**Background**
Panel builders fit variable speed drives on 400 V, 50 Hz supplies. The rectifier draws sharp current pulses that distort the supply and stress the drive. They need a three-phase line choke: an open-frame inductor with one coil in each supply line, standing in a ventilated cabinet ahead of the drive. We expect to sell 2,000 a year.

**Goals**
- Carry 45 A per phase continuously and drop 3 to 5% of phase voltage at that current.
- Keep at least 80% of the inductance at 150% current.
- Lose less than 100 W.
- Offer six separate connections at the front, for 16 mm² copper wire without lugs. A damaged connection must be replaceable on the spot with hand tools, and must take a 100 N push while a wire is being connected.
- Show the rating data to someone standing at the open door.

**Constraints**
- At most 270 mm wide, 145 mm deep and 280 mm high, and at most 18 kg.
- Stands on a horizontal plate already drilled on 198 x 109 mm centres, for M8 or M10 screws.
- Cabinet air from -40 to 50 °C, with 100 mm free at the sides and 150 mm above.
- Protected by the drive's 63 A gG fuses on a supply that can deliver 5 kA.
- Withstands 2.5 kV for one minute between phases and to earth.
- One M6 earth point for a ring lug, with under 0.1 ohm to all touchable metal.

The maker is a medium-sized electrical equipment firm. It has machining, sheet-metal, press, welding, winding, impregnating and assembly shops, and regular suppliers of mouldings, castings, extrusions, turned parts, cut insulation, plating and catalogue hardware.

The designer's answer:

## What 4% asks of the coils

Phase voltage is 231 V, so the allowed drop is 7 to 11.5 V at 45 A. I aim for the middle. 0.65 mH has a reactance of 2π x 50 x 0.00065 = 0.204 ohm, which drops 9.2 V, or 4%.

The steel must stay out of saturation at 150% current, and the copper must stay cool without a fan. The fuses clear faults, but the conductors must survive what the fuses let through.

## One core or three

Three single-phase chokes are the obvious alternative. With the same 40 x 45 mm limb and the same coil, each needs its own return limbs and measures about 120 x 147 mm. In a row they are 360 mm wide. Turned side-on, the wrapped coils alone take 3 x 91.4 = 274 mm, still over 270. Their iron weighs about 13.2 kg and the copper 3.8 kg, which leaves only 1 kg of the 18 kg for frames and terminals.

In a three-phase core the three limb fluxes sum to zero, so no return limb is needed. Mine is 200 x 183 x 45 mm with limbs at 80 mm pitch and weighs about 9.2 kg.

Peak limb flux is 0.00065 x 63.6 / 28 turns = 1.5 mWb. Over 1,800 mm², 96% of it steel, that is about 0.85 T, or 1.3 T at 150% current. The 38 mm yokes run 5% higher between their holes.

## Where to put the air gap

Each limb needs 3.5 mm of gap. The plain formula, μ0 N² A / g with 28 turns, gives 0.51 mH. Fringing should lift this to about 0.65 mH, an estimate to be tested.

One 3.5 mm gap would save three limb blocks and three spacers. But a longer gap's field bulges out further, and the copper starts only 3.3 mm from the limb's side and ends 3 mm below the top gap. I split the gap: 1.5 mm inside the coil and 2 mm under the top yoke. Aramid board fills both gaps and stops the magnetic pull from closing them.

The core is therefore an E, three limb blocks and an I, all of 0.5 mm M400-50A sheet. The separate top yoke also lets finished coils drop on.

## Copper that bends round a small corner

Each turn is two enamelled strips of 6.3 x 1.6 mm in hand, together 20 mm², so the current density is 2.2 A/mm². Fourteen turns fill a layer and two layers make the coil. On the bobbin's 4.8 mm corner a strip stretches 0.8 / 5.6 = 14%. A single round wire of the same section, 5.1 mm thick, would stretch about 35%, which is at the limit of soft copper.

At the front and back of each coil the turns arch over ribs up to 6 mm high, and air rises between the ribs. Each coil with its leads holds about 7 m of conductor, or 6 milliohm cold. Hot, the three lose about 50 W. I allow 30 W more for iron and gaps.

The winding's own ends run on as sleeved leads to the terminals, so there is no joint inside the choke.

## Holding the yokes without a shorted turn

Six M8 bolts squeeze the yokes between folded feet below and clamps above. At 10 N m each gives 10 / (0.2 x 0.008) = about 6 kN, which holds the sheets against hum.

Six tie bars, 40 x 3 mm, join the yokes inside the bobbins. In mild steel, each pair could carry 240 mm² x 1.5 T = 0.36 mWb past the gaps, a quarter of the limb's flux. They are therefore stainless 304.

A bare bolt touching the frame at both ends would close a loop round part of a yoke, through the feet and the cabinet plate. Each bolt runs in a glass-epoxy tube, with an insulating washer at its front end, and touches only the rear frame.

## Connections on a shelf

Bolted copper flags would be cheap in parts, but they need lugs. I use six bought 16 mm² rail terminals, each 12 mm wide, on a G 32 rail. The panel builder's wires enter at the front and the leads at the rear. With an end stop off and the wires and leads drawn out, the terminals slide off the rail's end for replacement.

The rear clamp's top folds forward over the yoke to carry the rail. A 100 N downward push on an end terminal acts 27 mm from the upright. Spread over about 45 mm of 2 mm sheet, that bends it to about 90 MPa, below the 140 MPa at which soft sheet may yield.

The leads are tied to narrow bridges in the clamp's bend, and the two longest also to the shelf. The rating plate stands beside the terminals on two upper bolts. Above their washers it has a clear field of 125 x 75 mm. Six lines are to be printed there in black, though the model's plate is still blank: maker and type; 400 V, 50 Hz; 45 A; 0.65 mH, 4%; 63 A gG fuses, 5 kA; -40 to 50 °C. At 1.5 m a normal eye needs letters 1,500 x 0.00145 = 2.2 mm high. I use 5 mm capitals at 9 mm pitch, 50 mm in all. The printing screen is made once the tests bear these figures out.

## One earth point

An M6 stud in the front foot takes the lug. A tinned copper strap under the core joins the two feet, and a 6 mm² wire goes on to the shelf. The screw at each end of this wire is tapped into one yoke, earthing its sheets once. None of this encloses core flux.

## Making 2,000 a year

- **Core sheets and tie bars** are stamped. A core takes about 86 sheets for each yoke outline, so the dies are well used. The tie bars are cropped from strip of their own width.
- **Bobbins** are injection moulded in glass-filled, flame-retardant PA6. This asks for even walls, draft and a bore that widens from its waist.
- **Feet, clamps, plate and strap** are laser-cut, and bent where needed. The plate is then screen-printed in epoxy ink that stands the bake. Holes are cut in the flat; the tie slots run right through the bend.
- **Spacers** are die-cut from board.
- **Rail, terminals, end stops, tubes, washers and fasteners** are bought.

## Building it up

1. Wind and tape the coils; rivet the rail to the shelf.
2. Put the earth stud through its strap and set the E stack in the strap, then bed the gap spacers and limb blocks in epoxy.
3. Hang the tie bars and feet on the lower tubes, with their bolts slack.
4. Lower the coils over limbs and bars; add the yoke spacer and I stack.
5. Fit the upper frame. Press the yokes together on a flat fixture, measure the phases and tighten all six bolts.
6. Fit the earth screws and wire, then varnish and bake the whole unit with rail, stud, lead ends and the rating plate's face masked.
7. Fit the terminals, connect and tie the leads, and test.

## Check against the brief

- **45 A, 3 to 5% drop:** to be tested. 3.1% without fringing, about 4% expected.
- **80% inductance at 150% current:** to be tested. The limbs reach 1.3 T and the yokes about 1.35 T, with 1.6 T beside the top yoke's middle bolt hole.
- **Loss under 100 W:** to be tested; estimated 80 W.
- **Six front connections, 16 mm², replaceable:** met, by six 16 mm² screw terminals that take bare wire and slide off the rail.
- **100 N push:** met downwards on the clamp screws, about 90 MPa against 140. Not shown to the rear, from a wire being inserted: this acts 40 mm above the rear washers and bends the upright to about 130 MPa over the same 45 mm, too close on an estimated width. The rear clamp must go to 3 mm sheet, for about 60 MPa, and then be tested.
- **Rating data at the front:** not met yet. The plate faces the door and has room, but its print must be added to the model. The capitals are to be 5 mm high, and 2.2 mm can be read at 1.5 m.
- **Size:** met, 240 x 129 x 252 mm within 270 x 145 x 280 mm.
- **Mass:** met, about 16 kg against 18: core 9.2, copper 3.8 and about 3 for the rest.
- **Fixings:** met, with four 11 x 28 mm slots on 198 x 109 mm. M8 screws take a socket. M10 screws need a ring spanner, because the bobbin ears are in the way of a socket.
- **Cabinet air from -40 to 50 °C:** to be tested. I estimate a rise below 60 K. Nothing yet shows that the PA6 parts and epoxy joints stand -40 °C; they need a cold test before release.
- **5 kA behind 63 A gG fuses:** to be tested. At the fuses' cut-off the longest leads come close to yielding flatwise, by estimate. Their spans must first be worked out with the fuse maker's cut-off current, and given another tie if they would yield. They are not braced for 5 kA without the fuses.
- **2.5 kV:** to be tested.
- **Earth under 0.1 ohm:** to be tested on every unit. The front clamp and rating plate have no wire and rely on faces clamped before varnishing. The limb blocks have no bond, but lie enclosed in the bobbins.
- **2,000 a year:** not shown. The processes suit it, but the hours for 6,000 coils and 2,000 bakes must be set against the shops' capacity.

design.py (build123d, millimetres) builds the pieces and their assembly, and ends with product, the parts list, where each made piece names the folder of its shop programs. Its other words: joins: how the copies of a body hold; order: each copy with the way it comes from, and how far; set: formed after fitting; in_place: wound, tied or threaded where it sits; yearly: how many are made in a year; spec: the ratings, loads, sizes and flows of such a product; tools: tool points with their payload; harnesses: wires and cables with their ends, holds and runs, cut to length.

FILE: design.py
"""Three-phase line choke: 400 V, 50 Hz, 45 A, 0.65 mH a phase within 10 % (4 % impedance).

An open-frame part for a ventilated cabinet. Its 5 kA fault rating holds behind the drive's 63 A gG fuses.
"""
from math import atan2, degrees, radians, tan

from build123d import *


# Core: an E, three limb blocks and an I of 0.5 mm sheets. Each limb has one gap inside its coil and one under the top yoke
LIMB, PITCH, YOKE, STACK = 40, 80, 38, 45
LIMB_H, BLOCK_H = 53.5, 50
GAP, YOKE_GAP = 1.5, 2  # 0.65 mH in the outer phases, 0.66 in the middle; 0.9 T at rated current
CORE_L, YOKE_SPACER_L = 2 * PITCH + LIMB, 210
CORE_Z = 2  # clear of the mounting plate
WINDOW_Z = CORE_Z + YOKE
GAP_Z = WINDOW_Z + LIMB_H
LIMB_TOP = GAP_Z + GAP + BLOCK_H
YOKE_Z = LIMB_TOP + YOKE_GAP
LIMBS = (-PITCH, 0, PITCH)
BOLT_HOLE, BOLT_UP = 10.5, 20  # above each yoke's lower edge
LOW_Z, HIGH_Z = CORE_Z + BOLT_UP, YOKE_Z + BOLT_UP
BOLTS = [(x, z) for z in (LOW_Z, HIGH_Z) for x in LIMBS]

# Frame
SHEET, BEND_R, FRAME_L = 2, 2, 240
TIE_T, TIE_END = 3, 12
TIE_SPAN = HIGH_Z - LOW_Z
TIE_L = TIE_SPAN + 2 * TIE_END
SEAT_Y = STACK / 2 + TIE_T
FACE_Y = SEAT_Y + SHEET
BOLT_SLOT_L, BOLT_SLOT_X = 20, 83
FOOT_H, FOOT_W = 35, 39
FOOT_SLOT_L, FOOT_SLOT_W, FOOT_SLOT_X, FOOT_SLOT_Y = 28, 11, 99, 29  # ISO 273: M8 screws take a socket, M10 a ring spanner
CLAMP_L, CLAMP_H, CLAMP_Z = 220, 32, 153
SHELF_H, SHELF_W = 37, 42.5
SHELF_Z = CLAMP_Z + SHELF_H
PLATE_L, PLATE_H, PLATE_T = 125, 96, SHEET
PLATE_HOLE_X, PLATE_HOLE_UP = 21, 11
STUD_D, STUD_L, STUD_X, STUD_Z = 6, 25, 39, 19

# Bobbin
DRAFT = 0.5
SLOPE = tan(radians(DRAFT))
BORE_PLAY, BORE_R, TUBE_WALL, TUBE_R = 1, 0.6, 2.8, 4.8  # at the waist
BORE_X, BORE_Y = LIMB + BORE_PLAY, 2 * SEAT_Y + BORE_PLAY
TUBE_X, TUBE_Y = BORE_X + 2 * TUBE_WALL, BORE_Y + 2 * TUBE_WALL
PIP, PIP_X = (1, 0.5, 0.5), 23  # radii and height
BOBBIN_H = LIMB_TOP - WINDOW_Z - PIP[2]  # held between the lower yoke and the yoke spacer
FLANGE_X, FLANGE_Y, FLANGE_T, ROOT_R = 77, 92, 2.5, 1
EAR_ROOT_X, EAR_TIP_X, EAR_R, EAR_INNER_R = 18, 23, 8, 4
EAR_HOLES = [(4, (31.5, 39.5)), (2.5, (34, 32))]
RIB_L, RIB_T, RIB_H, RIB_R = 68, 1.6, 4, 3.5
GUSSET_X, GUSSET_L, GUSSET_H = 27, 12, 3
DUCT = 6  # the turns arch over ribs on the tube's front and back, and air rises between these
DUCT_RIBS, DUCT_RIB_T, DUCT_RIB_L = [(0, DUCT), (10, 4.3)], 1.8, 86  # place and height
GRIP_Y, GRIP_W = 12, 2.4  # ribs in the bore
COIL_Z = WINDOW_Z + BOBBIN_H / 2

# Winding and wrap
VOLTS, AMPS, HZ = 400, 45, 50
# Two layers of two enamelled strips in hand, crossed over at the change of layer. The tube's corners stretch them 14 %
TURNS, STRANDS, WIRE = 28, 2, (6.3, 1.6)
COIL_X, COIL_Y, COIL_R = 67, 89, 28.5
COIL_H = BOBBIN_H - 2 * FLANGE_T  # the turns run from flange to flange
WRAP_T, LAP_STEP, LAPS = 1, 0.2, 13

# Rail: EN 60715 G 32
RAIL_W, RAIL_T, RAIL_R, RAIL_HIGH, RAIL_LOW = 32, 1.5, 1.2, 15, 9
HIGH_LIP, LOW_LIP = 7, 8.5
RAIL_L = 125
RAIL_X, RAIL_Y = -FRAME_L / 2, FACE_Y - SHELF_W + RAIL_W / 2
RIVET_D, RIVET_BORE, RIVET_HEAD, RIVET_HEAD_H, RIVET_ROLL, RIVET_ROLL_H = 4, 2.8, 7, 1.2, 6, 1
RAIL_HOLE, RAIL_HOLES = 4.2, (25, 75)  # from the left end
SHELF_HOLES = [(RAIL_X + x, RAIL_Y - SEAT_Y, SHELF_H) for x in RAIL_HOLES]

# Terminal row: outlines are (across the rail, above the shelf)
POLES, POLE_W, END_PLATE_W, STOP_W = 6, 12, 1.5, 10
ROW_X, ROW_OFFSET, FOOT_PLAY = -102, 4, 0.3
ROW_Y = RAIL_Y + ROW_OFFSET
ROW_END = ROW_X + POLES * POLE_W
POLE_XS = [ROW_X + (i + 0.5) * POLE_W for i in range(POLES)]
TERMINAL_H, HOOK_Z, HOOK_HALF = 52.5, 5.2, 11.5
SEAT_LOW, SEAT_HIGH = (19, 40), (12.5, 48)  # the marker's slanted seat
TERMINAL_SIDE = [(22, 9), (22, 17.5), (23, 17.5), (23, 19), (19, 21), SEAT_LOW, SEAT_HIGH, (10, 48), (9.5, TERMINAL_H)]
SEAT_MID = [(a + b) / 2 for a, b in zip(SEAT_LOW, SEAT_HIGH)]
SEAT_ANGLE = degrees(atan2(SEAT_HIGH[1] - SEAT_LOW[1], SEAT_LOW[0] - SEAT_HIGH[0]))
MARKER_SEAT = Location((0, -SEAT_MID[0], SEAT_MID[1]), (SEAT_ANGLE, 0, 0))
MARKER = (11.2, 9.5, 0.8)
MARKER_SLOT, MARKER_SLOT_Y, MARKER_LEG, BARB, BARB_H = (6, 2.2, 3), -2, 0.6, 0.3, 1
WIRE_Z, MOUTH, THROAT = 28.5, (10.6, 16), (8, 8)
CAGE, CAGE_Y = (9.6, 8, 14), 6
CURRENT_BAR, BAR_Z = (7, 2 * CAGE_Y, 3), WIRE_Z + THROAT[1] / 2
WELL_D, JUMPER_D, CLAMP_HEAD, CLAMP_HEAD_H = 6, 4, 5.6, 6
DRIVER_SLOT = (1, CLAMP_HEAD, 1.5)
PARTITION_SLOT, SKIRT_NOTCH = (1.6, 1.5, 12), (2, 4, 0.8)  # each shared by two neighbours
RECESS, RECESS_AT = (4.5, 1.4, 3.5), (3, 10, SEAT_HIGH[1])  # above each marker's seat
STOP_H, STOP_SCREW, STOP_SCREW_L, STOP_NUT_Z = 48, 3, 30, 28
STOP_SIDE = [(-25, 4), (-25, 6), (-24, 7), (-27, 12), (-27, 22), (-25, 23.5), (-12, 23.5), (-12, STOP_H),
             (8, STOP_H), (9, 32), (20, 31), (21, 27), (25, 23), (25, 7), (14, 6), (12, 9), (-20, 9), (-20, 4)]
STOP_POCKETS = [(-2, 39, 15, 13), (4, 26, 27, 7), (-1, 19, 46, 3)]  # middle and size, 1 deep
STOP_SLOT, STOP_SLOT_AT = (4, 2, 3), (0, -19, 23.5)  # for a label carrier

# Leads: the windings' own ends in glass sleeves. Each is tied to a bridge in the rear clamp's bend, the long ones to the shelf too
LEAD_X, LEAD_Y, LEAD_R = 16, 36, 3.5
LEAD_XS = [x + side * LEAD_X for x in LIMBS for side in (-1, 1)]
BRIDGE_Z, TIE_SLOT, TIE_SLOT_PITCH = 182.5, (6, 2.5), 9  # for heat-stabilised cable ties 4.8 wide
BRIDGE_LEG = SHELF_Z - BRIDGE_Z + TIE_SLOT[0] / 2
SHELF_TIES = {"W1": (29, 12), "W2": (48, 3)}
# Free length and dressing points of each span, from the terminal to the bridge
LEADS = {"U1": [(48, (-96, 37, 206))],
         "U2": [(55, (-74, 38, 209))],
         "V1": [(82, (-54, 39, 210), (-27, 35, 200))],
         "V2": [(109, (-42, 45, 215), (2, 38, 205))],
         "W1": [(105, (-28, 41, 220), (2, 28, 213)), (50, (52, 22, 200))],
         "W2": [(124, (-18, 40, 229), (10, 30, 228)), (68, (83, 24, 201))]}
RISER = 41  # free length from the bridge to the coil

# Fasteners: washers are (bore, outside, thickness), nuts (thread, across flats, height)
BOLT_D, BOLT_L, BOLT_AF, BOLT_HEAD = 8, 75, 13, 5.3
TIP_CUP = (2, 1, 0.4)  # the hollow that thread rolling leaves: radii and depth
NUT, WASHER, LOCK = (8, 13, 6.8), (8.4, 16, 1.6), (8.8, 14.8, 2)
EARTH_NUT, EARTH_WASHER, EARTH_LOCK = (6, 10, 5.2), (6.4, 12, 1.6), (6.8, 11.8, 1.6)
# Each core bolt touches the rear frame only, so none closes a turn round a yoke. They take 10 N m: 6 kN, 40 MPa on the laminate over a slot
INSULATOR, FRONT_WASHER = (10, 20, 1), (10.5, 20, 2)
REAR_WASHER = (8.4, 24, 2)
BOLT_TUBE, BOLT_TUBE_L = (8.2, 9.8), 57  # from the rear washer into the front washer; longer by the rating plate there

# Earth: a strap under the yoke links the stud to the rear foot, and a wire goes on to the shelf; neither encloses core flux.
# The screw at each end of the wire is tapped into the sheets of one yoke, and so earths it once
STUD_HEAD, STUD_NECK, EARTH_HOLE = (13, 1.5), (6.2, 2.5), 6.6  # across and high
STRAP_W, STRAP_T, STRAP_R, STRAP_Z, STRAP_TOP = 16, 1, 1, 0.6, 28
EARTH_SCREW_L, EARTH_SCREW_HEAD, SHELF_SCREW_Z = 20, (10, 4), 174
TAP_DRILL, DRILL_DEPTH, TAP_DEPTH = 5, 20, 15
E_TAP, I_TAP = (-STUD_X, STACK / 2, STUD_Z - CORE_Z), (-STUD_X, STACK / 2, SHELF_SCREW_Z - YOKE_Z)
FOOT_SPACER, SHELF_SPACER = (6.6, 22, TIE_T - STRAP_T), (6.4, 17, TIE_T)
EARTH_RUN = (174, (-13, 46, 22), (-18, 55, 48), (-39, 50, 115), (-39, 46, 146))  # free length and dressing points

FRONT, BACK = -1, 1
UP = (Align.CENTER, Align.CENTER, Align.MIN)
DOWN = (Align.CENTER, Align.CENTER, Align.MAX)


def stack(limb_h, tap=None):
    """A yoke with its bolt holes, limbs of this height and, at tap, the earth screw's thread."""
    with BuildPart() as core:
        with BuildSketch(Plane.XZ):
            Rectangle(CORE_L, YOKE, align=UP[1:])
            with GridLocations(PITCH, 0, 3, 1):
                Rectangle(LIMB, YOKE + limb_h, align=UP[1:])
                with Locations((0, BOLT_UP)):
                    Circle(BOLT_HOLE / 2, mode=Mode.SUBTRACT)
        extrude(amount=STACK / 2, both=True)
        if tap:
            with Locations(facing(BACK, *tap)):
                CounterBoreHole(TAP_DRILL / 2, STUD_D / 2, TAP_DEPTH, DRILL_DEPTH)
    return core.part


def make_e_stack():
    return stack(LIMB_H, E_TAP)


def make_i_stack():
    return stack(0, I_TAP)


def slab(length, height):
    """As deep as the core."""
    with BuildPart() as block:
        Box(length, STACK, height, align=UP)
    return block.part


def make_limb_block():
    return slab(LIMB, BLOCK_H)


def make_gap_spacer():
    return slab(LIMB, GAP)


def make_yoke_spacer():
    """Lies on the limbs and on the bobbins' pips, so that the top yoke holds the coils down."""
    return slab(YOKE_SPACER_L, YOKE_GAP)


def make_tie_bar():
    """Austenitic steel, so that it carries no flux past the gap."""
    with BuildPart() as bar:
        with BuildSketch():
            Rectangle(LIMB, TIE_L)
            with GridLocations(0, TIE_SPAN, 1, 2):
                Circle(BOLT_HOLE / 2, mode=Mode.SUBTRACT)
        extrude(amount=TIE_T)
    return bar.part


def bolt_row(height):
    """A hole for the middle bolt and slots for the outer two."""
    with BuildSketch() as row:
        with Locations((0, height)):
            Circle(BOLT_HOLE / 2)
            with GridLocations(2 * BOLT_SLOT_X, 0, 2, 1):
                SlotOverall(BOLT_SLOT_L, BOLT_HOLE)
    return row.sketch


def bent_section(middle, thickness, radius):
    """Sheet of one thickness along a middle line, with this inner radius at each corner."""
    with BuildSketch() as section:
        with BuildLine():
            FilletPolyline(*middle, radius=radius + thickness / 2)
        trace(line_width=thickness)
    return section.sketch


def sole_slots():
    with BuildSketch() as slots, Locations((0, -FOOT_SLOT_Y)), GridLocations(2 * FOOT_SLOT_X, 0, 2, 1):
        SlotOverall(FOOT_SLOT_L, FOOT_SLOT_W)
    return slots.sketch


def make_foot():
    section = bent_section([(-SHEET / 2, FOOT_H), (-SHEET / 2, SHEET / 2), (-FOOT_W, SHEET / 2)], SHEET, BEND_R)
    with BuildPart() as foot:
        extrude(Plane.YZ * section, FRAME_L / 2, both=True)
        extrude(Plane.XZ * bolt_row(LOW_Z), SHEET, mode=Mode.SUBTRACT)
        with BuildSketch(Plane.XZ), Locations((STUD_X, STUD_Z)):  # for the stud's square neck; at the rear, for the earth screw
            Rectangle(EARTH_HOLE, EARTH_HOLE)
        extrude(amount=SHEET, mode=Mode.SUBTRACT)
        extrude(sole_slots(), SHEET, mode=Mode.SUBTRACT)
    return foot.part


def make_earth_strap():
    """A leg inside each foot, joined under the yoke."""
    y, z = SEAT_Y - STRAP_T / 2, STRAP_Z + STRAP_T / 2
    section = bent_section([(-y, STRAP_TOP), (-y, z), (0, z)], STRAP_T, STRAP_R)
    with BuildPart() as strap:
        extrude(Plane.YZ.offset(STUD_X) * section, STRAP_W / 2, both=True)
        with Locations((STUD_X, -y, STUD_Z)):
            Box(EARTH_HOLE, STRAP_T, EARTH_HOLE, mode=Mode.SUBTRACT)
        add(strap.part.rotate(Axis.Z, 180))
        with Locations((0, 0, z)):
            Box(2 * STUD_X + STRAP_W, STRAP_W, STRAP_T)
    return strap.part


def make_front_clamp():
    with BuildPart() as clamp:
        with BuildSketch():
            Rectangle(CLAMP_L, CLAMP_H, align=UP[1:])
            add(bolt_row(HIGH_Z - CLAMP_Z), mode=Mode.SUBTRACT)
        extrude(amount=SHEET)
    return clamp.part


def make_rear_clamp():
    """Its top folds forward over the yoke as the terminal shelf."""
    section = bent_section([(SHEET / 2, 0), (SHEET / 2, SHELF_H - SHEET / 2), (SHEET - SHELF_W, SHELF_H - SHEET / 2)], SHEET, BEND_R)
    with BuildPart() as clamp:
        extrude(Plane.YZ * section, FRAME_L / 2, both=True)
        extrude(Plane.XZ * bolt_row(HIGH_Z - CLAMP_Z), -SHEET, mode=Mode.SUBTRACT)
        with Locations(SHELF_HOLES):
            Hole(RAIL_HOLE / 2, SHEET)
        with Locations(Plane.XZ), Locations((-STUD_X, SHELF_SCREW_Z - CLAMP_Z)):
            Hole(EARTH_HOLE / 2, SHEET)
        # Pairs of slots for the cable ties
        with Locations([(x, SHEET - BRIDGE_LEG / 2, SHELF_H) for x in LEAD_XS]), GridLocations(TIE_SLOT_PITCH, 0, 2, 1):
            Box(TIE_SLOT[1], BRIDGE_LEG, BRIDGE_LEG, align=DOWN, mode=Mode.SUBTRACT)
        with Locations([(x, y - SEAT_Y, SHELF_H) for x, y in SHELF_TIES.values()]), GridLocations(0, TIE_SLOT_PITCH, 1, 2):
            Box(*TIE_SLOT, SHEET, align=DOWN, mode=Mode.SUBTRACT)
    return clamp.part


def make_rating_plate():
    with BuildPart() as plate:
        with BuildSketch():
            with Locations((-PLATE_HOLE_X, -PLATE_HOLE_UP)):
                RectangleRounded(PLATE_L, PLATE_H, 1, align=Align.MIN)
            with Locations((0, 0), (PITCH, 0)):
                Circle(BOLT_HOLE / 2, mode=Mode.SUBTRACT)
        extrude(amount=PLATE_T)
    return plate.part


def tube_outline():
    """Crowned at the sides for draft."""
    x, y = TUBE_X / 2, TUBE_Y / 2
    with BuildSketch() as tube:
        Polygon((x, -y), (x + y * SLOPE, 0), (x, y), (-x, y), (-x - y * SLOPE, 0), (-x, -y), align=None)
        fillet(tube.vertices().filter_by(lambda v: abs(v.Y) > 1), TUBE_R)
    return tube.sketch


def make_bobbin():
    top, x, y = BOBBIN_H / 2, FLANGE_X / 2, FLANGE_Y / 2
    rib_y = (TUBE_Y - RIB_T) / 2
    with BuildPart() as bobbin:
        # A quarter of a flange: one ear, drafted toward its tip
        with BuildSketch(Plane.XY.offset(top)) as ear:
            Polygon((x, 0), (x - y * SLOPE, y), (EAR_TIP_X, y), (EAR_ROOT_X, BORE_Y / 2), (EAR_ROOT_X, 0), align=None)
            inner, outer = ear.vertices().group_by(Axis.Y)[-1].sort_by(Axis.X)
            fillet(outer, EAR_R)
            fillet(ear.vertices().sort_by_distance(inner)[0], EAR_INNER_R)
            for d, place in EAR_HOLES:
                with Locations(place):
                    Circle(d / 2, mode=Mode.SUBTRACT)
        extrude(amount=-FLANGE_T)
        split(bisect_by=Plane((0, 0, COIL_H / 2), z_dir=(0, -SLOPE, 1)))
        # Gusset behind the ear
        with BuildSketch(Plane.YZ.offset(GUSSET_X)):
            Polygon((rib_y, top), (rib_y + GUSSET_L, top), (rib_y, top + GUSSET_H), align=None)
        extrude(amount=RIB_T / 2, both=True)
        mirror(about=Plane.XZ)
        mirror(about=Plane.YZ)
        # Tube, rounded into the flange
        extrude(tube_outline(), top)
        roots = bobbin.edges().filter_by_position(Axis.Z, COIL_H / 2, COIL_H / 2 + (TUBE_Y + 1) / 2 * SLOPE)
        fillet(roots.filter_by(lambda e: abs(e.center().X) < (TUBE_X + 1) / 2), ROOT_R)
        # Ribs along the yoke's faces
        with BuildSketch(Plane.XY.offset(top)), GridLocations(0, 2 * rib_y, 1, 2):
            Rectangle(RIB_L, RIB_T)
        extrude(amount=RIB_H, taper=2 * DRAFT)
        fillet(bobbin.edges().filter_by(Axis.Y).group_by(Axis.Z)[-1], RIB_R)
        # Bore, widening from the waist
        with BuildSketch():
            RectangleRounded(BORE_X, BORE_Y, BORE_R)
        with BuildSketch(Plane.XY.offset(top)):
            RectangleRounded(BORE_X + 2 * top * SLOPE, BORE_Y + 2 * top * SLOPE, BORE_R + top * SLOPE)
        loft(mode=Mode.SUBTRACT)
        # Ribs that wedge the bore onto the limb's sides
        with BuildSketch(), GridLocations(LIMB + GRIP_W, 2 * GRIP_Y, 2, 2):
            Rectangle(GRIP_W, GRIP_W)
        extrude(amount=top, taper=DRAFT)
        mirror(about=Plane.XY)
        # Pips under the yoke spacer crush, so that the yoke holds the bobbin down while the limbs set the gap
        with Locations((0, 0, top)), GridLocations(2 * PIP_X, 2 * GRIP_Y, 2, 2):
            Cone(*PIP, align=UP)
        # Ribs that hold the ducts open
        for place, height in DUCT_RIBS:
            for side in (FRONT, BACK):
                with BuildSketch(*[facing(side, across, TUBE_Y / 2, 0) for across in {place, -place}]):
                    Rectangle(DUCT_RIB_T, DUCT_RIB_L)
                extrude(amount=height, taper=2 * DRAFT)
    return bobbin.part


def make_winding():
    x, y = TUBE_X / 2 - TUBE_R, TUBE_Y / 2 - TUBE_R
    corner, crown = x + TUBE_R * SLOPE, x + TUBE_Y / 2 * SLOPE
    with BuildSketch() as eye:
        with BuildLine():
            for s in (1, -1):
                ThreePointArc((s * corner, s * y), (0, s * (y + DUCT)), (-s * corner, s * y))
                Polyline((s * corner, y), (s * crown, 0), (s * corner, -y))
        make_face()
        offset(amount=TUBE_R)
    with BuildPart() as winding:
        with BuildSketch():
            RectangleRounded(COIL_X, COIL_Y, COIL_R)
            add(eye.sketch, mode=Mode.SUBTRACT)
        extrude(amount=COIL_H / 2, both=True)
        chamfer([edge for end in winding.faces().filter_by(Plane.XY) for edge in end.inner_wires()[0].edges()], ROOT_R)
    return winding.part


def make_tape_wrap():
    """Half-lapped glass tape."""
    lap, edge = COIL_H / LAPS, WRAP_T + LAP_STEP
    with BuildPart() as wrap:
        for i in range(LAPS):
            with BuildSketch(Plane.XY.offset(COIL_H / 2 - i * lap)):
                RectangleRounded(COIL_X + 2 * edge, COIL_Y + 2 * edge, COIL_R + edge)
            extrude(amount=-lap, taper=degrees(atan2(LAP_STEP, lap)))
        with BuildSketch():
            RectangleRounded(COIL_X, COIL_Y, COIL_R)
        extrude(amount=COIL_H, both=True, mode=Mode.SUBTRACT)
    return wrap.part


def make_rail():
    y, high, low = (RAIL_W - RAIL_T) / 2, RAIL_HIGH - RAIL_T / 2, RAIL_LOW - RAIL_T / 2
    middle = [(HIGH_LIP - RAIL_W / 2, high), (-y, high), (-y, RAIL_T / 2), (y, RAIL_T / 2), (y, low), (RAIL_W / 2 - LOW_LIP, low)]
    section = bent_section(middle, RAIL_T, RAIL_R)
    with BuildPart() as rail:
        extrude(Plane.YZ * section, RAIL_L, dir=(1, 0, 0))
        with Locations([(x, 0, RAIL_T) for x in RAIL_HOLES]):
            Hole(RAIL_HOLE / 2, RAIL_T)
    return rail.part


def rail_block(outline, width):
    """A block of this outline, with a foot that hooks under both lips of the G 32 rail."""
    edge = RAIL_W / 2 + FOOT_PLAY
    with BuildPart() as block:
        with BuildSketch(Plane.YZ):
            Polygon(*outline, align=None)
            with Locations((-ROW_OFFSET, HOOK_Z)):
                Rectangle(2 * HOOK_HALF, RAIL_HIGH, align=UP[1:])
            for s, wall, lip in ((-1, RAIL_HIGH, HIGH_LIP), (1, RAIL_LOW, LOW_LIP)):
                tip, under = RAIL_W / 2 - lip - FOOT_PLAY, wall - RAIL_T - FOOT_PLAY
                room = [(edge, 0), (edge, wall), (tip, wall), (tip, under), (HOOK_HALF, under), (HOOK_HALF, 0)]
                Polygon(*[(s * y - ROW_OFFSET, z) for y, z in room[::s]], align=None, mode=Mode.SUBTRACT)
        extrude(amount=width / 2, both=True)
    return block.part


def terminal_outline():
    return TERMINAL_SIDE + [(-y, z) for y, z in reversed(TERMINAL_SIDE)]


def make_terminal_clamp():
    """The terminal's metal: a current bar with a screwed cage at each end."""
    with BuildPart() as clamp:
        with Locations((0, 0, BAR_Z)):
            Box(*CURRENT_BAR, align=UP)
        with Locations((0, -CAGE_Y, WIRE_Z), (0, CAGE_Y, WIRE_Z)):
            Box(*CAGE)
            with Locations((0, 0, CAGE[2] / 2 + CLAMP_HEAD_H)):
                Cylinder(CLAMP_HEAD / 2, CLAMP_HEAD_H, align=DOWN)
                Box(*DRIVER_SLOT, align=DOWN, mode=Mode.SUBTRACT)
        with BuildSketch(Plane.XZ), Locations((0, WIRE_Z)):
            RectangleRounded(THROAT[0] - 0.6, THROAT[1] - 0.6, 2)
        extrude(amount=CAGE_Y + CAGE[1], both=True, mode=Mode.SUBTRACT)
    return clamp.part


def make_terminal():
    block = rail_block(terminal_outline(), POLE_W)
    with BuildPart() as terminal:
        add(block)
        for s in (1, -1):  # wire funnels
            for y, size in ((CAGE_Y + CAGE[1] / 2, THROAT), (SEAT_LOW[0], MOUTH), (RAIL_W, MOUTH)):
                with BuildSketch(Plane.XZ.offset(s * y)), Locations((0, WIRE_Z)):
                    Rectangle(*size)
            loft(ruled=True, mode=Mode.SUBTRACT)
        with Locations((0, -CAGE_Y, WIRE_Z), (0, CAGE_Y, WIRE_Z)):  # the wall between the cages stops the wires
            Box(*CAGE, mode=Mode.SUBTRACT)
        with Locations((0, 0, BAR_Z)):
            Box(*CURRENT_BAR, align=UP, mode=Mode.SUBTRACT)
            Cylinder(JUMPER_D / 2, TERMINAL_H, align=UP, mode=Mode.SUBTRACT)
            with GridLocations(0, 2 * CAGE_Y, 1, 2):
                Cylinder(WELL_D / 2, TERMINAL_H, align=UP, mode=Mode.SUBTRACT)
        x, y, z = RECESS_AT
        with Locations((x, -y, z), (x, y, z)):
            Box(*RECESS, align=UP, mode=Mode.SUBTRACT)
        with Locations((0, 0, TERMINAL_H)), GridLocations(POLE_W, 0, 2, 1):
            Box(*PARTITION_SLOT, align=DOWN, mode=Mode.SUBTRACT)
        with Locations((0, 0, TERMINAL_SIDE[0][1])), GridLocations(POLE_W, 2 * TERMINAL_SIDE[0][0], 2, 2):
            Box(*SKIRT_NOTCH, align=UP, mode=Mode.SUBTRACT)
        length, width, depth = MARKER_SLOT
        with Locations(MARKER_SEAT * Pos(0, MARKER_SLOT_Y, -depth)):
            Box(*MARKER_SLOT, align=UP, mode=Mode.SUBTRACT)
            Box(length, width + 3 * BARB, BARB_H + FOOT_PLAY, align=DOWN, mode=Mode.SUBTRACT)
    return terminal.part


def make_marker():
    """Two barbed legs snap into the terminal's slot."""
    length, width, depth = MARKER_SLOT
    leg = [(-MARKER_LEG, 0), (-MARKER_LEG, -depth - BARB_H), (0, -depth - BARB_H), (BARB, -depth), (0, -depth), (0, 0)]
    with BuildPart() as marker:
        Box(*MARKER, align=UP)
        with BuildSketch(Plane.YZ):
            for s in (1, -1):
                Polygon(*[(MARKER_SLOT_Y + s * (width / 2 + y), z) for y, z in leg[::s]], align=None)
        extrude(amount=(length - FOOT_PLAY) / 2, both=True)
    return marker.part


def make_end_plate():
    return rail_block(terminal_outline(), END_PLATE_W)


def make_end_stop():
    block = rail_block(STOP_SIDE[::-1], STOP_W)
    with BuildPart() as stop:
        add(block)
        for y, z, wide, high in STOP_POCKETS:
            with Locations((-STOP_W / 2, y, z), (STOP_W / 2, y, z)):
                Box(2, wide, high, mode=Mode.SUBTRACT)
        with Locations(STOP_SLOT_AT):
            Box(*STOP_SLOT, align=DOWN, mode=Mode.SUBTRACT)
        with Locations((0, -ROW_OFFSET, STOP_H)):
            CounterBoreHole(STOP_SCREW / 2, WELL_D / 2, STOP_H - STOP_NUT_Z)
    return stop.part


def make_end_stop_screw():
    """Its tip bears on the rail's floor and draws the stop's foot up against the lips."""
    with BuildPart() as screw:
        Cylinder(STOP_SCREW / 2, STOP_SCREW_L, align=UP)
        with Locations((0, 0, STOP_SCREW_L + CLAMP_HEAD_H)):
            Cylinder(CLAMP_HEAD / 2, CLAMP_HEAD_H, align=DOWN)
            Box(*DRIVER_SLOT, align=DOWN, mode=Mode.SUBTRACT)
    return screw.part


def make_washer(bore, outside, thickness, slit=False):
    with BuildPart() as washer:
        Cylinder(outside / 2, thickness, align=UP)
        Hole(bore / 2)
        if slit:
            with Locations(Location((outside / 2, 0, thickness / 2), (30, 0, 0))):
                Box(outside / 2, 0.4, 4 * thickness, mode=Mode.SUBTRACT)
    return washer.part


def hexagon(flats, height):
    with BuildPart() as head:
        Cylinder(0.58 * flats, height, align=UP)
        chamfer(head.edges().filter_by(GeomType.CIRCLE), 0.07 * flats)
        with BuildSketch():
            RegularPolygon(flats / 2, 6, major_radius=False)
        extrude(amount=height, mode=Mode.INTERSECT)
    return head.part


def make_nut(d, flats, height):
    with BuildPart() as nut:
        add(hexagon(flats, height))
        Hole(d / 2)
    return nut.part


def shank(d, length):
    with BuildPart() as rod:
        Cylinder(d / 2, length, align=DOWN)
        chamfer(rod.edges().sort_by(Axis.Z)[0], 0.6)
        with Locations((0, 0, -length)):
            Cone(*TIP_CUP, align=UP, mode=Mode.SUBTRACT)
    return rod.part


def make_bolt(d, length, flats, head):
    with BuildPart() as bolt:
        add(shank(d, length))
        add(hexagon(flats, head))
    return bolt.part


def make_earth_stud():
    """Its first nut draws head, strap and foot together; the square neck keeps it from turning."""
    with BuildPart() as stud:
        add(shank(STUD_D, STUD_L))
        Cylinder(STUD_HEAD[0] / 2, STUD_HEAD[1], align=UP)
        Box(STUD_NECK[0], *STUD_NECK, align=DOWN)
    return stud.part


def make_rail_rivet():
    with BuildPart() as rivet:
        Cylinder(RIVET_HEAD / 2, RIVET_HEAD_H, align=UP)
        fillet(rivet.edges().sort_by(Axis.Z)[-1], 0.75 * RIVET_HEAD_H)
        Cylinder(RIVET_D / 2, RAIL_T + SHEET, align=DOWN)
        with Locations((0, 0, -RAIL_T - SHEET)):
            Cylinder(RIVET_ROLL / 2, RIVET_ROLL_H, align=DOWN)
            fillet(rivet.edges().sort_by(Axis.Z)[0], 0.75 * RIVET_ROLL_H)
            Cylinder(RIVET_BORE / 2, 2 * RIVET_ROLL_H, mode=Mode.SUBTRACT)
    return rivet.part


def facing(side, x, y, z):
    """A place at this distance from the core's middle plane, its z axis pointing out to the front (-1) or the back (1)."""
    return Location((x, side * y, z), (-90 * side, 0, 0))


if __name__ == "__main__":
    coils = [Pos(x, 0, COIL_Z) for x in LIMBS]
    poles = [Pos(x, ROW_Y, SHELF_Z) for x in POLE_XS]
    stops = [Pos(x, ROW_Y, SHELF_Z + FOOT_PLAY) for x in (ROW_X - STOP_W / 2, ROW_END + END_PLATE_W + STOP_W / 2)]
    fronts = [facing(FRONT, x, FACE_Y + PLATE_T * (z == HIGH_Z and x >= 0), z) for x, z in BOLTS]
    backs = [facing(BACK, x, FACE_Y, z) for x, z in BOLTS]
    front_seats = [place * Pos(0, 0, INSULATOR[2] + FRONT_WASHER[2]) for place in fronts]
    on_front = [place * Pos(0, 0, WASHER[2]) for place in front_seats]
    on_back = [place * Pos(0, 0, REAR_WASHER[2]) for place in backs]
    heads, nuts = on_front[:3] + on_back[3:], on_back[:3] + on_front[3:]
    earth = facing(FRONT, STUD_X, FACE_Y, STUD_Z)
    bonds = [facing(BACK, -STUD_X, FACE_Y, z) for z in (STUD_Z, SHELF_SCREW_Z)]
    lug_seat = EARTH_WASHER[2] + EARTH_NUT[2]
    bobbin, winding, wrap, spacer, tie_bar, foot = make_bobbin(), make_winding(), make_tape_wrap(), make_gap_spacer(), make_tie_bar(), make_foot()
    terminal, clamp, marker, stop, stop_screw = make_terminal(), make_terminal_clamp(), make_marker(), make_end_stop(), make_end_stop_screw()
    washer, lock, nut, bolt = make_washer(*WASHER), make_washer(*LOCK, slit=True), make_nut(*NUT), make_bolt(BOLT_D, BOLT_L, BOLT_AF, BOLT_HEAD)
    insulator, front_washer, rear_washer = make_washer(*INSULATOR), make_washer(*FRONT_WASHER), make_washer(*REAR_WASHER)
    block, bolt_tube, long_tube = make_limb_block(), make_washer(*BOLT_TUBE, BOLT_TUBE_L), make_washer(*BOLT_TUBE, BOLT_TUBE_L + PLATE_T)
    earth_washer, earth_lock, earth_nut = make_washer(*EARTH_WASHER), make_washer(*EARTH_LOCK, slit=True), make_nut(*EARTH_NUT)
    earth_screw, rivet = make_bolt(STUD_D, EARTH_SCREW_L, *EARTH_SCREW_HEAD), make_rail_rivet()
    assembly = Compound(children=[
        Pos(0, 0, CORE_Z) * make_e_stack(),  # E stack-1
        Pos(0, 0, YOKE_Z) * make_i_stack(),  # I stack-1
        *[Pos(x, 0, GAP_Z) * spacer for x in LIMBS],  # Gap spacer
        *[Pos(x, 0, GAP_Z + GAP) * block for x in LIMBS],  # Limb block
        Pos(0, 0, LIMB_TOP) * make_yoke_spacer(),  # Yoke spacer-1
        *[place * bobbin for place in coils],  # Bobbin
        *[place * winding for place in coils],  # Winding
        *[place * wrap for place in coils],  # Tape wrap
        *[facing(side, x, STACK / 2, LOW_Z + TIE_SPAN / 2) * tie_bar for side in (FRONT, BACK) for x in LIMBS],  # Tie bar
        *[Rot(0, 0, turn) * Pos(0, -SEAT_Y, 0) * foot for turn in (0, 180)],  # Foot
        facing(FRONT, 0, SEAT_Y, CLAMP_Z) * make_front_clamp(),  # Front clamp-1
        Pos(0, SEAT_Y, CLAMP_Z) * make_rear_clamp(),  # Rear clamp-1
        facing(FRONT, 0, FACE_Y, HIGH_Z) * make_rating_plate(),  # Rating plate-1
        *[facing(FRONT, x, -FACE_Y, z) * bolt_tube for x, z in BOLTS[:4]],  # Insulating tube
        *[facing(FRONT, x, -FACE_Y, z) * long_tube for x, z in BOLTS[4:]],  # Long insulating tube
        *[place * insulator for place in fronts],  # Insulating washer
        *[place * Pos(0, 0, INSULATOR[2]) * front_washer for place in fronts],  # Front washer
        *[place * washer for place in front_seats],  # Washer
        *[place * rear_washer for place in backs],  # Rear washer
        *[place * bolt for place in heads],  # Core bolt
        *[place * lock for place in nuts],  # Spring washer
        *[place * Pos(0, 0, LOCK[2]) * nut for place in nuts],  # Core nut
        make_earth_strap(),  # Earth strap-1
        facing(BACK, -STUD_X, STACK / 2, STUD_Z) * make_washer(*FOOT_SPACER),  # Foot spacer-1
        facing(BACK, -STUD_X, STACK / 2, SHELF_SCREW_Z) * make_washer(*SHELF_SPACER),  # Shelf spacer-1
        facing(BACK, STUD_X, STRAP_T - SEAT_Y, STUD_Z) * make_earth_stud(),  # Earth stud-1
        *[place * earth_washer for place in (earth, earth * Pos(0, 0, lug_seat), *bonds)],  # Earth washer
        *[place * Pos(0, 0, EARTH_WASHER[2]) * earth_lock for place in (earth * Pos(0, 0, lug_seat), *bonds)],  # Earth spring washer
        *[place * Pos(0, 0, EARTH_WASHER[2] + EARTH_LOCK[2]) * earth_screw for place in bonds],  # Earth screw
        *[earth * Pos(0, 0, EARTH_WASHER[2] + z) * earth_nut for z in (0, lug_seat + EARTH_LOCK[2])],  # Earth nut
        Pos(RAIL_X, RAIL_Y, SHELF_Z) * make_rail(),  # Rail-1
        *[Pos(RAIL_X + x, RAIL_Y, SHELF_Z + RAIL_T) * rivet for x in RAIL_HOLES],  # Rail rivet
        *[place * terminal for place in poles],  # Terminal
        *[place * clamp for place in poles],  # Terminal clamp
        *[place * MARKER_SEAT * marker for place in poles],  # Marker
        Pos(ROW_END + END_PLATE_W / 2, ROW_Y, SHELF_Z) * make_end_plate(),  # End plate-1
        *[place * stop for place in stops],  # End stop
        *[place * Pos(0, -ROW_OFFSET, RAIL_T - FOOT_PLAY) * stop_screw for place in stops],  # End stop screw
    ])


def copies(name, first, last):
    return [f"{name}-{i}" for i in range(first, last + 1)]


def put(names, way, travel=30):
    return {"put": names, "from": way, "travel": travel}


def bolt_up(first, head_side, nut_side):
    """The steps that fit one row of three core bolts."""
    ways = {"Insulating washer": AHEAD, "Front washer": AHEAD, "Washer": AHEAD, "Rear washer": BEHIND,
            "Core bolt": head_side, "Spring washer": nut_side, "Core nut": nut_side}
    return [put(copies(piece, first, first + 2), way, 90) for piece, way in ways.items()]


def lead(pole, name):
    """One end of a winding, without a joint: sleeved before the coil is taped, stripped and screwed into its terminal after the bake."""
    winding, x, spans = f"Winding-{pole // 2 + 1}", LEAD_XS[pole], LEADS[name]
    tie = {"tie": "Rear clamp-1", "after": "End stop-1"}
    holds = {"shelf": {**tie, "at": [*SHELF_TIES[name], SHELF_Z + LEAD_R], "along": RIGHT}} if name in SHELF_TIES else {}
    holds["bridge"] = {**tie, "at": [x, FACE_Y + LEAD_R, BRIDGE_Z], "along": BELOW}
    via = ["cage", *[item for span, to in zip(spans, holds) for item in (*span, to)], RISER, "coil"]
    return {"name": f"Lead {name}", "after": winding, "holds": holds,
            "ends": {"coil": {"on": winding, "by": "lead", "out": ABOVE, "at": [x, LEAD_Y, COIL_Z + COIL_H / 2]},
                     "cage": {"on": f"Terminal clamp-{pole + 1}", "by": "screw", "out": BEHIND, "after": "End stop-1",
                              "amps": 76, "mm2": 25,  # a 16 mm2 terminal takes rigid wire to 25 mm2
                              "at": [POLE_XS[pole], ROW_Y + CAGE_Y + CAGE[1] / 2, SHELF_Z + WIRE_Z]}},
            "runs": [{"via": via, "cover": "grey sleeve", "dressed": True}],
            "wires": [[name, "cage.1", "coil.1", "20 mm2 grey enamelled solid", AMPS]]}


ABOVE, BELOW, AHEAD, BEHIND, LEFT, RIGHT = [0, 0, 1], [0, 0, -1], [0, -1, 0], [0, 1, 0], [-1, 0, 0], [1, 0, 0]
EARTH_WIRE = {"name": "Shelf earth", "after": "Earth screw-2",  # 6 mm2 bonds a frame behind 63 A, IEC 61439-1
              "ends": {"foot": {"on": "Earth screw-1", "by": "ring M6", "at": [-STUD_X, FACE_Y, STUD_Z], "out": RIGHT, "row": BEHIND},
                       "shelf": {"on": "Earth screw-2", "by": "ring M6", "at": [-STUD_X, FACE_Y, SHELF_SCREW_Z], "out": BELOW, "row": BEHIND}},
              "runs": [{"via": ["foot", *EARTH_RUN, "shelf"], "dressed": True}],
              "wires": [["PE", "foot.1", "shelf.1", "6 mm2 green-yellow silicone"]]}
TERMINAL = "rail terminal 16 mm2 76 A 800 V, 12 wide, for G 32 rail"
END_STOP = "screw end stop clamp, 10 wide, for G 32 rail"
GALVANISED = {"material": "galvanised steel DX51D", "finish": "zinc steel"}
CORE_STEEL = {"material": "electrical steel M400-50A", "finish": "#33352f resin"}
ARAMID = {"material": "aramid paper", "finish": "#1c1a16 plastic"}  # pressed aramid board
GLASS_EPOXY = {"material": "G10 laminate", "finish": "#cfd2bc plastic"}
ZINC_STEEL = {"material": "zinc steel", "finish": "zinc steel"}

product = {
    "name": "Three-phase line choke",
    "yearly": 2000,
    "pieces": {
        "E stack": {"folder": "e_stack", **CORE_STEEL},
        "I stack": {"folder": "i_stack", **CORE_STEEL},
        "Limb block": {"folder": "limb_block", **CORE_STEEL},
        "Gap spacer": {"folder": "gap_spacer", **ARAMID},
        "Yoke spacer": {"folder": "yoke_spacer", **ARAMID},
        "Bobbin": {"folder": "bobbin", "material": "PA6-GF30 V0", "finish": "#7a787c plastic"},
        "Winding": {"folder": "winding", "material": "copper winding", "finish": "#55302a resin"},
        "Tape wrap": {"folder": "tape_wrap", "material": "insulation winding", "finish": "#e4e0b4 plastic"},  # varnished glass cloth
        "Tie bar": {"folder": "tie_bar", "material": "stainless steel 304", "finish": "stainless steel"},
        "Foot": {"folder": "foot", **GALVANISED},
        "Front clamp": {"folder": "front_clamp", **GALVANISED},
        "Rear clamp": {"folder": "rear_clamp", **GALVANISED},
        "Rating plate": {"folder": "rating_plate", **GALVANISED},
        "Earth strap": {"folder": "earth_strap", "material": "copper ETP", "finish": "tin"},
        "Rail": {"bought": "terminal mounting rail EN 60715 G 32, cropped to 125 and punched", **GALVANISED, "grams": 90},
        "Insulating tube": {"bought": "glass-epoxy bolt sleeve M8, 8.2 x 9.8 x 57", **GLASS_EPOXY, "grams": 2.4},
        "Long insulating tube": {"bought": "glass-epoxy bolt sleeve M8, 8.2 x 9.8 x 59", **GLASS_EPOXY, "grams": 2.5},
        "Insulating washer": {"bought": "glass-epoxy isolating washer 10 x 20 x 1", **GLASS_EPOXY, "grams": 0.4},
        "Front washer": {"bought": "ISO7089 M10"},
        "Rear washer": {"bought": "large or penny washer ISO7093 M8, 24 x 2, zinc steel", "material": "mild steel", "finish": "zinc steel", "grams": 6.2},
        "Washer": {"bought": "ISO7089 M8"},
        "Core bolt": {"bought": "ISO4017 M8x75"},
        "Spring washer": {"bought": "spring lock washer M8, DIN 127 B, 8.1 x 14.8 x 2", **ZINC_STEEL, "grams": 1.6},
        "Core nut": {"bought": "ISO4032 M8"},
        "Earth stud": {"bought": "flat-head square-neck bolt M6 x 25, head 13 x 1.5, short neck", **ZINC_STEEL, "grams": 6.5,
                       "threads": [{"male": True, "d": STUD_D, "pitch": 1, "from": [0, 0, -STUD_NECK[1]], "to": [0, 0, -STUD_L]}]},
        "Earth screw": {"bought": "ISO4017 M6x20"},
        "Foot spacer": {"bought": "washer DIN 440 M6, 6.6 x 22 x 2", **ZINC_STEEL, "grams": 5.4},
        "Shelf spacer": {"bought": "thick washer DIN 7349 M6, 6.4 x 17 x 3", **ZINC_STEEL, "grams": 4.6},
        "Earth washer": {"bought": "ISO7089 M6"},
        "Earth spring washer": {"bought": "spring lock washer M6, DIN 127 B, 6.1 x 11.8 x 1.6", **ZINC_STEEL, "grams": 0.8},
        "Earth nut": {"bought": "ISO4032 M6"},
        "Rail rivet": {"bought": "semi-tubular rivet 4 x 6, oval head, steel, grips 3.6", **ZINC_STEEL,
                       "grams": 0.7, "set": True},
        "Terminal": {"bought": TERMINAL, "material": "PA6 V0", "finish": "#9fb4c0 plastic", "grams": 15},
        "Terminal clamp": {"bought": TERMINAL, "material": "brass C260", "finish": "dark steel", "grams": 16},
        "Marker": {"bought": "terminal marker tag, 12 pitch", "material": "PA6 V0", "finish": "white plastic", "grams": 0.1},
        "End plate": {"bought": "end plate 1.5 for 16 mm2 blocks", "material": "PA6 V0", "finish": "#9fb4c0 plastic", "grams": 2.5},
        "End stop": {"bought": END_STOP, "material": "PA6 V0", "finish": "#9fb4c0 plastic", "grams": 12,
                     "threads": [{"male": False, "d": STOP_SCREW, "pitch": 0.5, "from": [0, -ROW_OFFSET, HOOK_Z], "to": [0, -ROW_OFFSET, STOP_NUT_Z]}]},
        "End stop screw": {"bought": END_STOP, **ZINC_STEEL, "grams": 2.5,
                           "threads": [{"male": True, "d": STOP_SCREW, "pitch": 0.5, "from": [0, 0, 0], "to": [0, 0, STOP_SCREW_L]}]},
    },
    "joins": [
        *[[f"Winding-{i}", f"{on}-{i}", "glue"] for on in ("Bobbin", "Tape wrap") for i in (1, 2, 3)],
        # Spacers, blocks and bobbins are bedded in epoxy
        *[[name, "E stack-1", "glue"] for name in copies("Bobbin", 1, 3) + copies("Gap spacer", 1, 3)],
        *[[f"Limb block-{i}", on, "glue"] for i in (1, 2, 3) for on in (f"Gap spacer-{i}", "Yoke spacer-1")],
        ["Yoke spacer-1", "I stack-1", "glue"],
        *[[name, "Rear clamp-1", "stake"] for name in copies("Rail rivet", 1, 2)],  # the hollow end is rolled over
        *[[name, "Rail-1", "clamp"] for name in copies("End stop", 1, 2)],
        *[[f"Marker-{i}", f"Terminal-{i}", "snap"] for i in range(1, POLES + 1)],
    ],
    "order": [
        *[{"group": f"coil {i}", "steps": [{"put": [f"Bobbin-{i}"]}, {"put": [f"Winding-{i}"], "in_place": "wound"},
                                           {"put": [f"Tape wrap-{i}"], "in_place": "wound"}]} for i in (1, 2, 3)],
        {"group": "strap", "steps": [{"put": ["Earth strap-1"]}, put(["Earth stud-1"], BEHIND)]},
        {"group": "shelf", "steps": [{"put": ["Rear clamp-1"]}, put(["Rail-1"], ABOVE), put(copies("Rail rivet", 1, 2), ABOVE)]},
        {"put": ["@strap"]},
        put(["E stack-1"], ABOVE, 50),
        *[put(copies(piece, 1, 3), ABOVE) for piece in ("Gap spacer", "Limb block")],
        # Tie bars and feet hang on the lower tubes; their bolts stay slack until the core is closed
        put(copies("Insulating tube", 1, 3), AHEAD, 60),
        put(copies("Tie bar", 1, 3), AHEAD),
        put(copies("Tie bar", 4, 6), BEHIND),
        put(["Foot spacer-1"], ABOVE, 40),  # this and the shelf spacer each ride on a guide pin, until the earth screw takes its place
        put(["Foot-2"], BEHIND, 50),
        *[put([name], AHEAD, 50) for name in ("Foot-1", "Earth washer-1", "Earth nut-1")],
        *bolt_up(1, AHEAD, BEHIND),
        *[put([f"@coil {i}"], ABOVE, 150) for i in (1, 2, 3)],
        *[put([name], ABOVE, 50) for name in ("Yoke spacer-1", "I stack-1", "Shelf spacer-1")],
        {"put": ["@shelf"], "path": [[0, 4, 0], [0, 0, 50]]},
        put(["Insulating tube-4", *copies("Long insulating tube", 1, 2)], AHEAD, 60),
        put(["Front clamp-1"], AHEAD),
        put(["Rating plate-1"], AHEAD),
        # On a flat fixture the yokes are pressed together, the phases measured and all six bolts tightened
        *bolt_up(4, BEHIND, AHEAD),
        *[put(copies(piece, first, first + 1), BEHIND) for piece, first in (("Earth washer", 3), ("Earth spring washer", 2), ("Earth screw", 1))],
        # The unit is varnished and baked here as a whole, rail, stud and lead ends masked; the coat is listed piece by piece
        put(["End stop-2", "End stop screw-2"], RIGHT, RAIL_L),
        put(["End plate-1"], LEFT, RAIL_L),
        *[put([f"Terminal-{i}", f"Terminal clamp-{i}"], LEFT, RAIL_L) for i in range(POLES, 0, -1)],
        put(["End stop-1", "End stop screw-1"], LEFT, RAIL_L),
        put(copies("Marker", 1, POLES), list(MARKER_SEAT.z_axis.direction)),
        *[put([name], AHEAD) for name in ("Earth washer-2", "Earth spring washer-1", "Earth nut-2")],
    ],
    "harnesses": [*[lead(pole, name) for pole, name in enumerate(LEADS)], EARTH_WIRE],
    "spec": {"volts": VOLTS, "amps": AMPS, "hz": HZ, "ka": 5, "watts_lost": 80, "cooling": "AN", "ip": 0, "celsius": [-40, 50], "grams": 16000,
             "size": [FRAME_L, 2 * (SEAT_Y + FOOT_W), HIGH_Z - PLATE_HOLE_UP + PLATE_H],
             "mates": [["Earth stud-1", "stud M6"], ["Rail-1", "EN 60715 G 32"], ["Terminal-1", "EN 60715 G 32"]],
             "swap": {"pull": ABOVE, "grip": "Rear clamp-1", "live": False, "tools": True}},
}
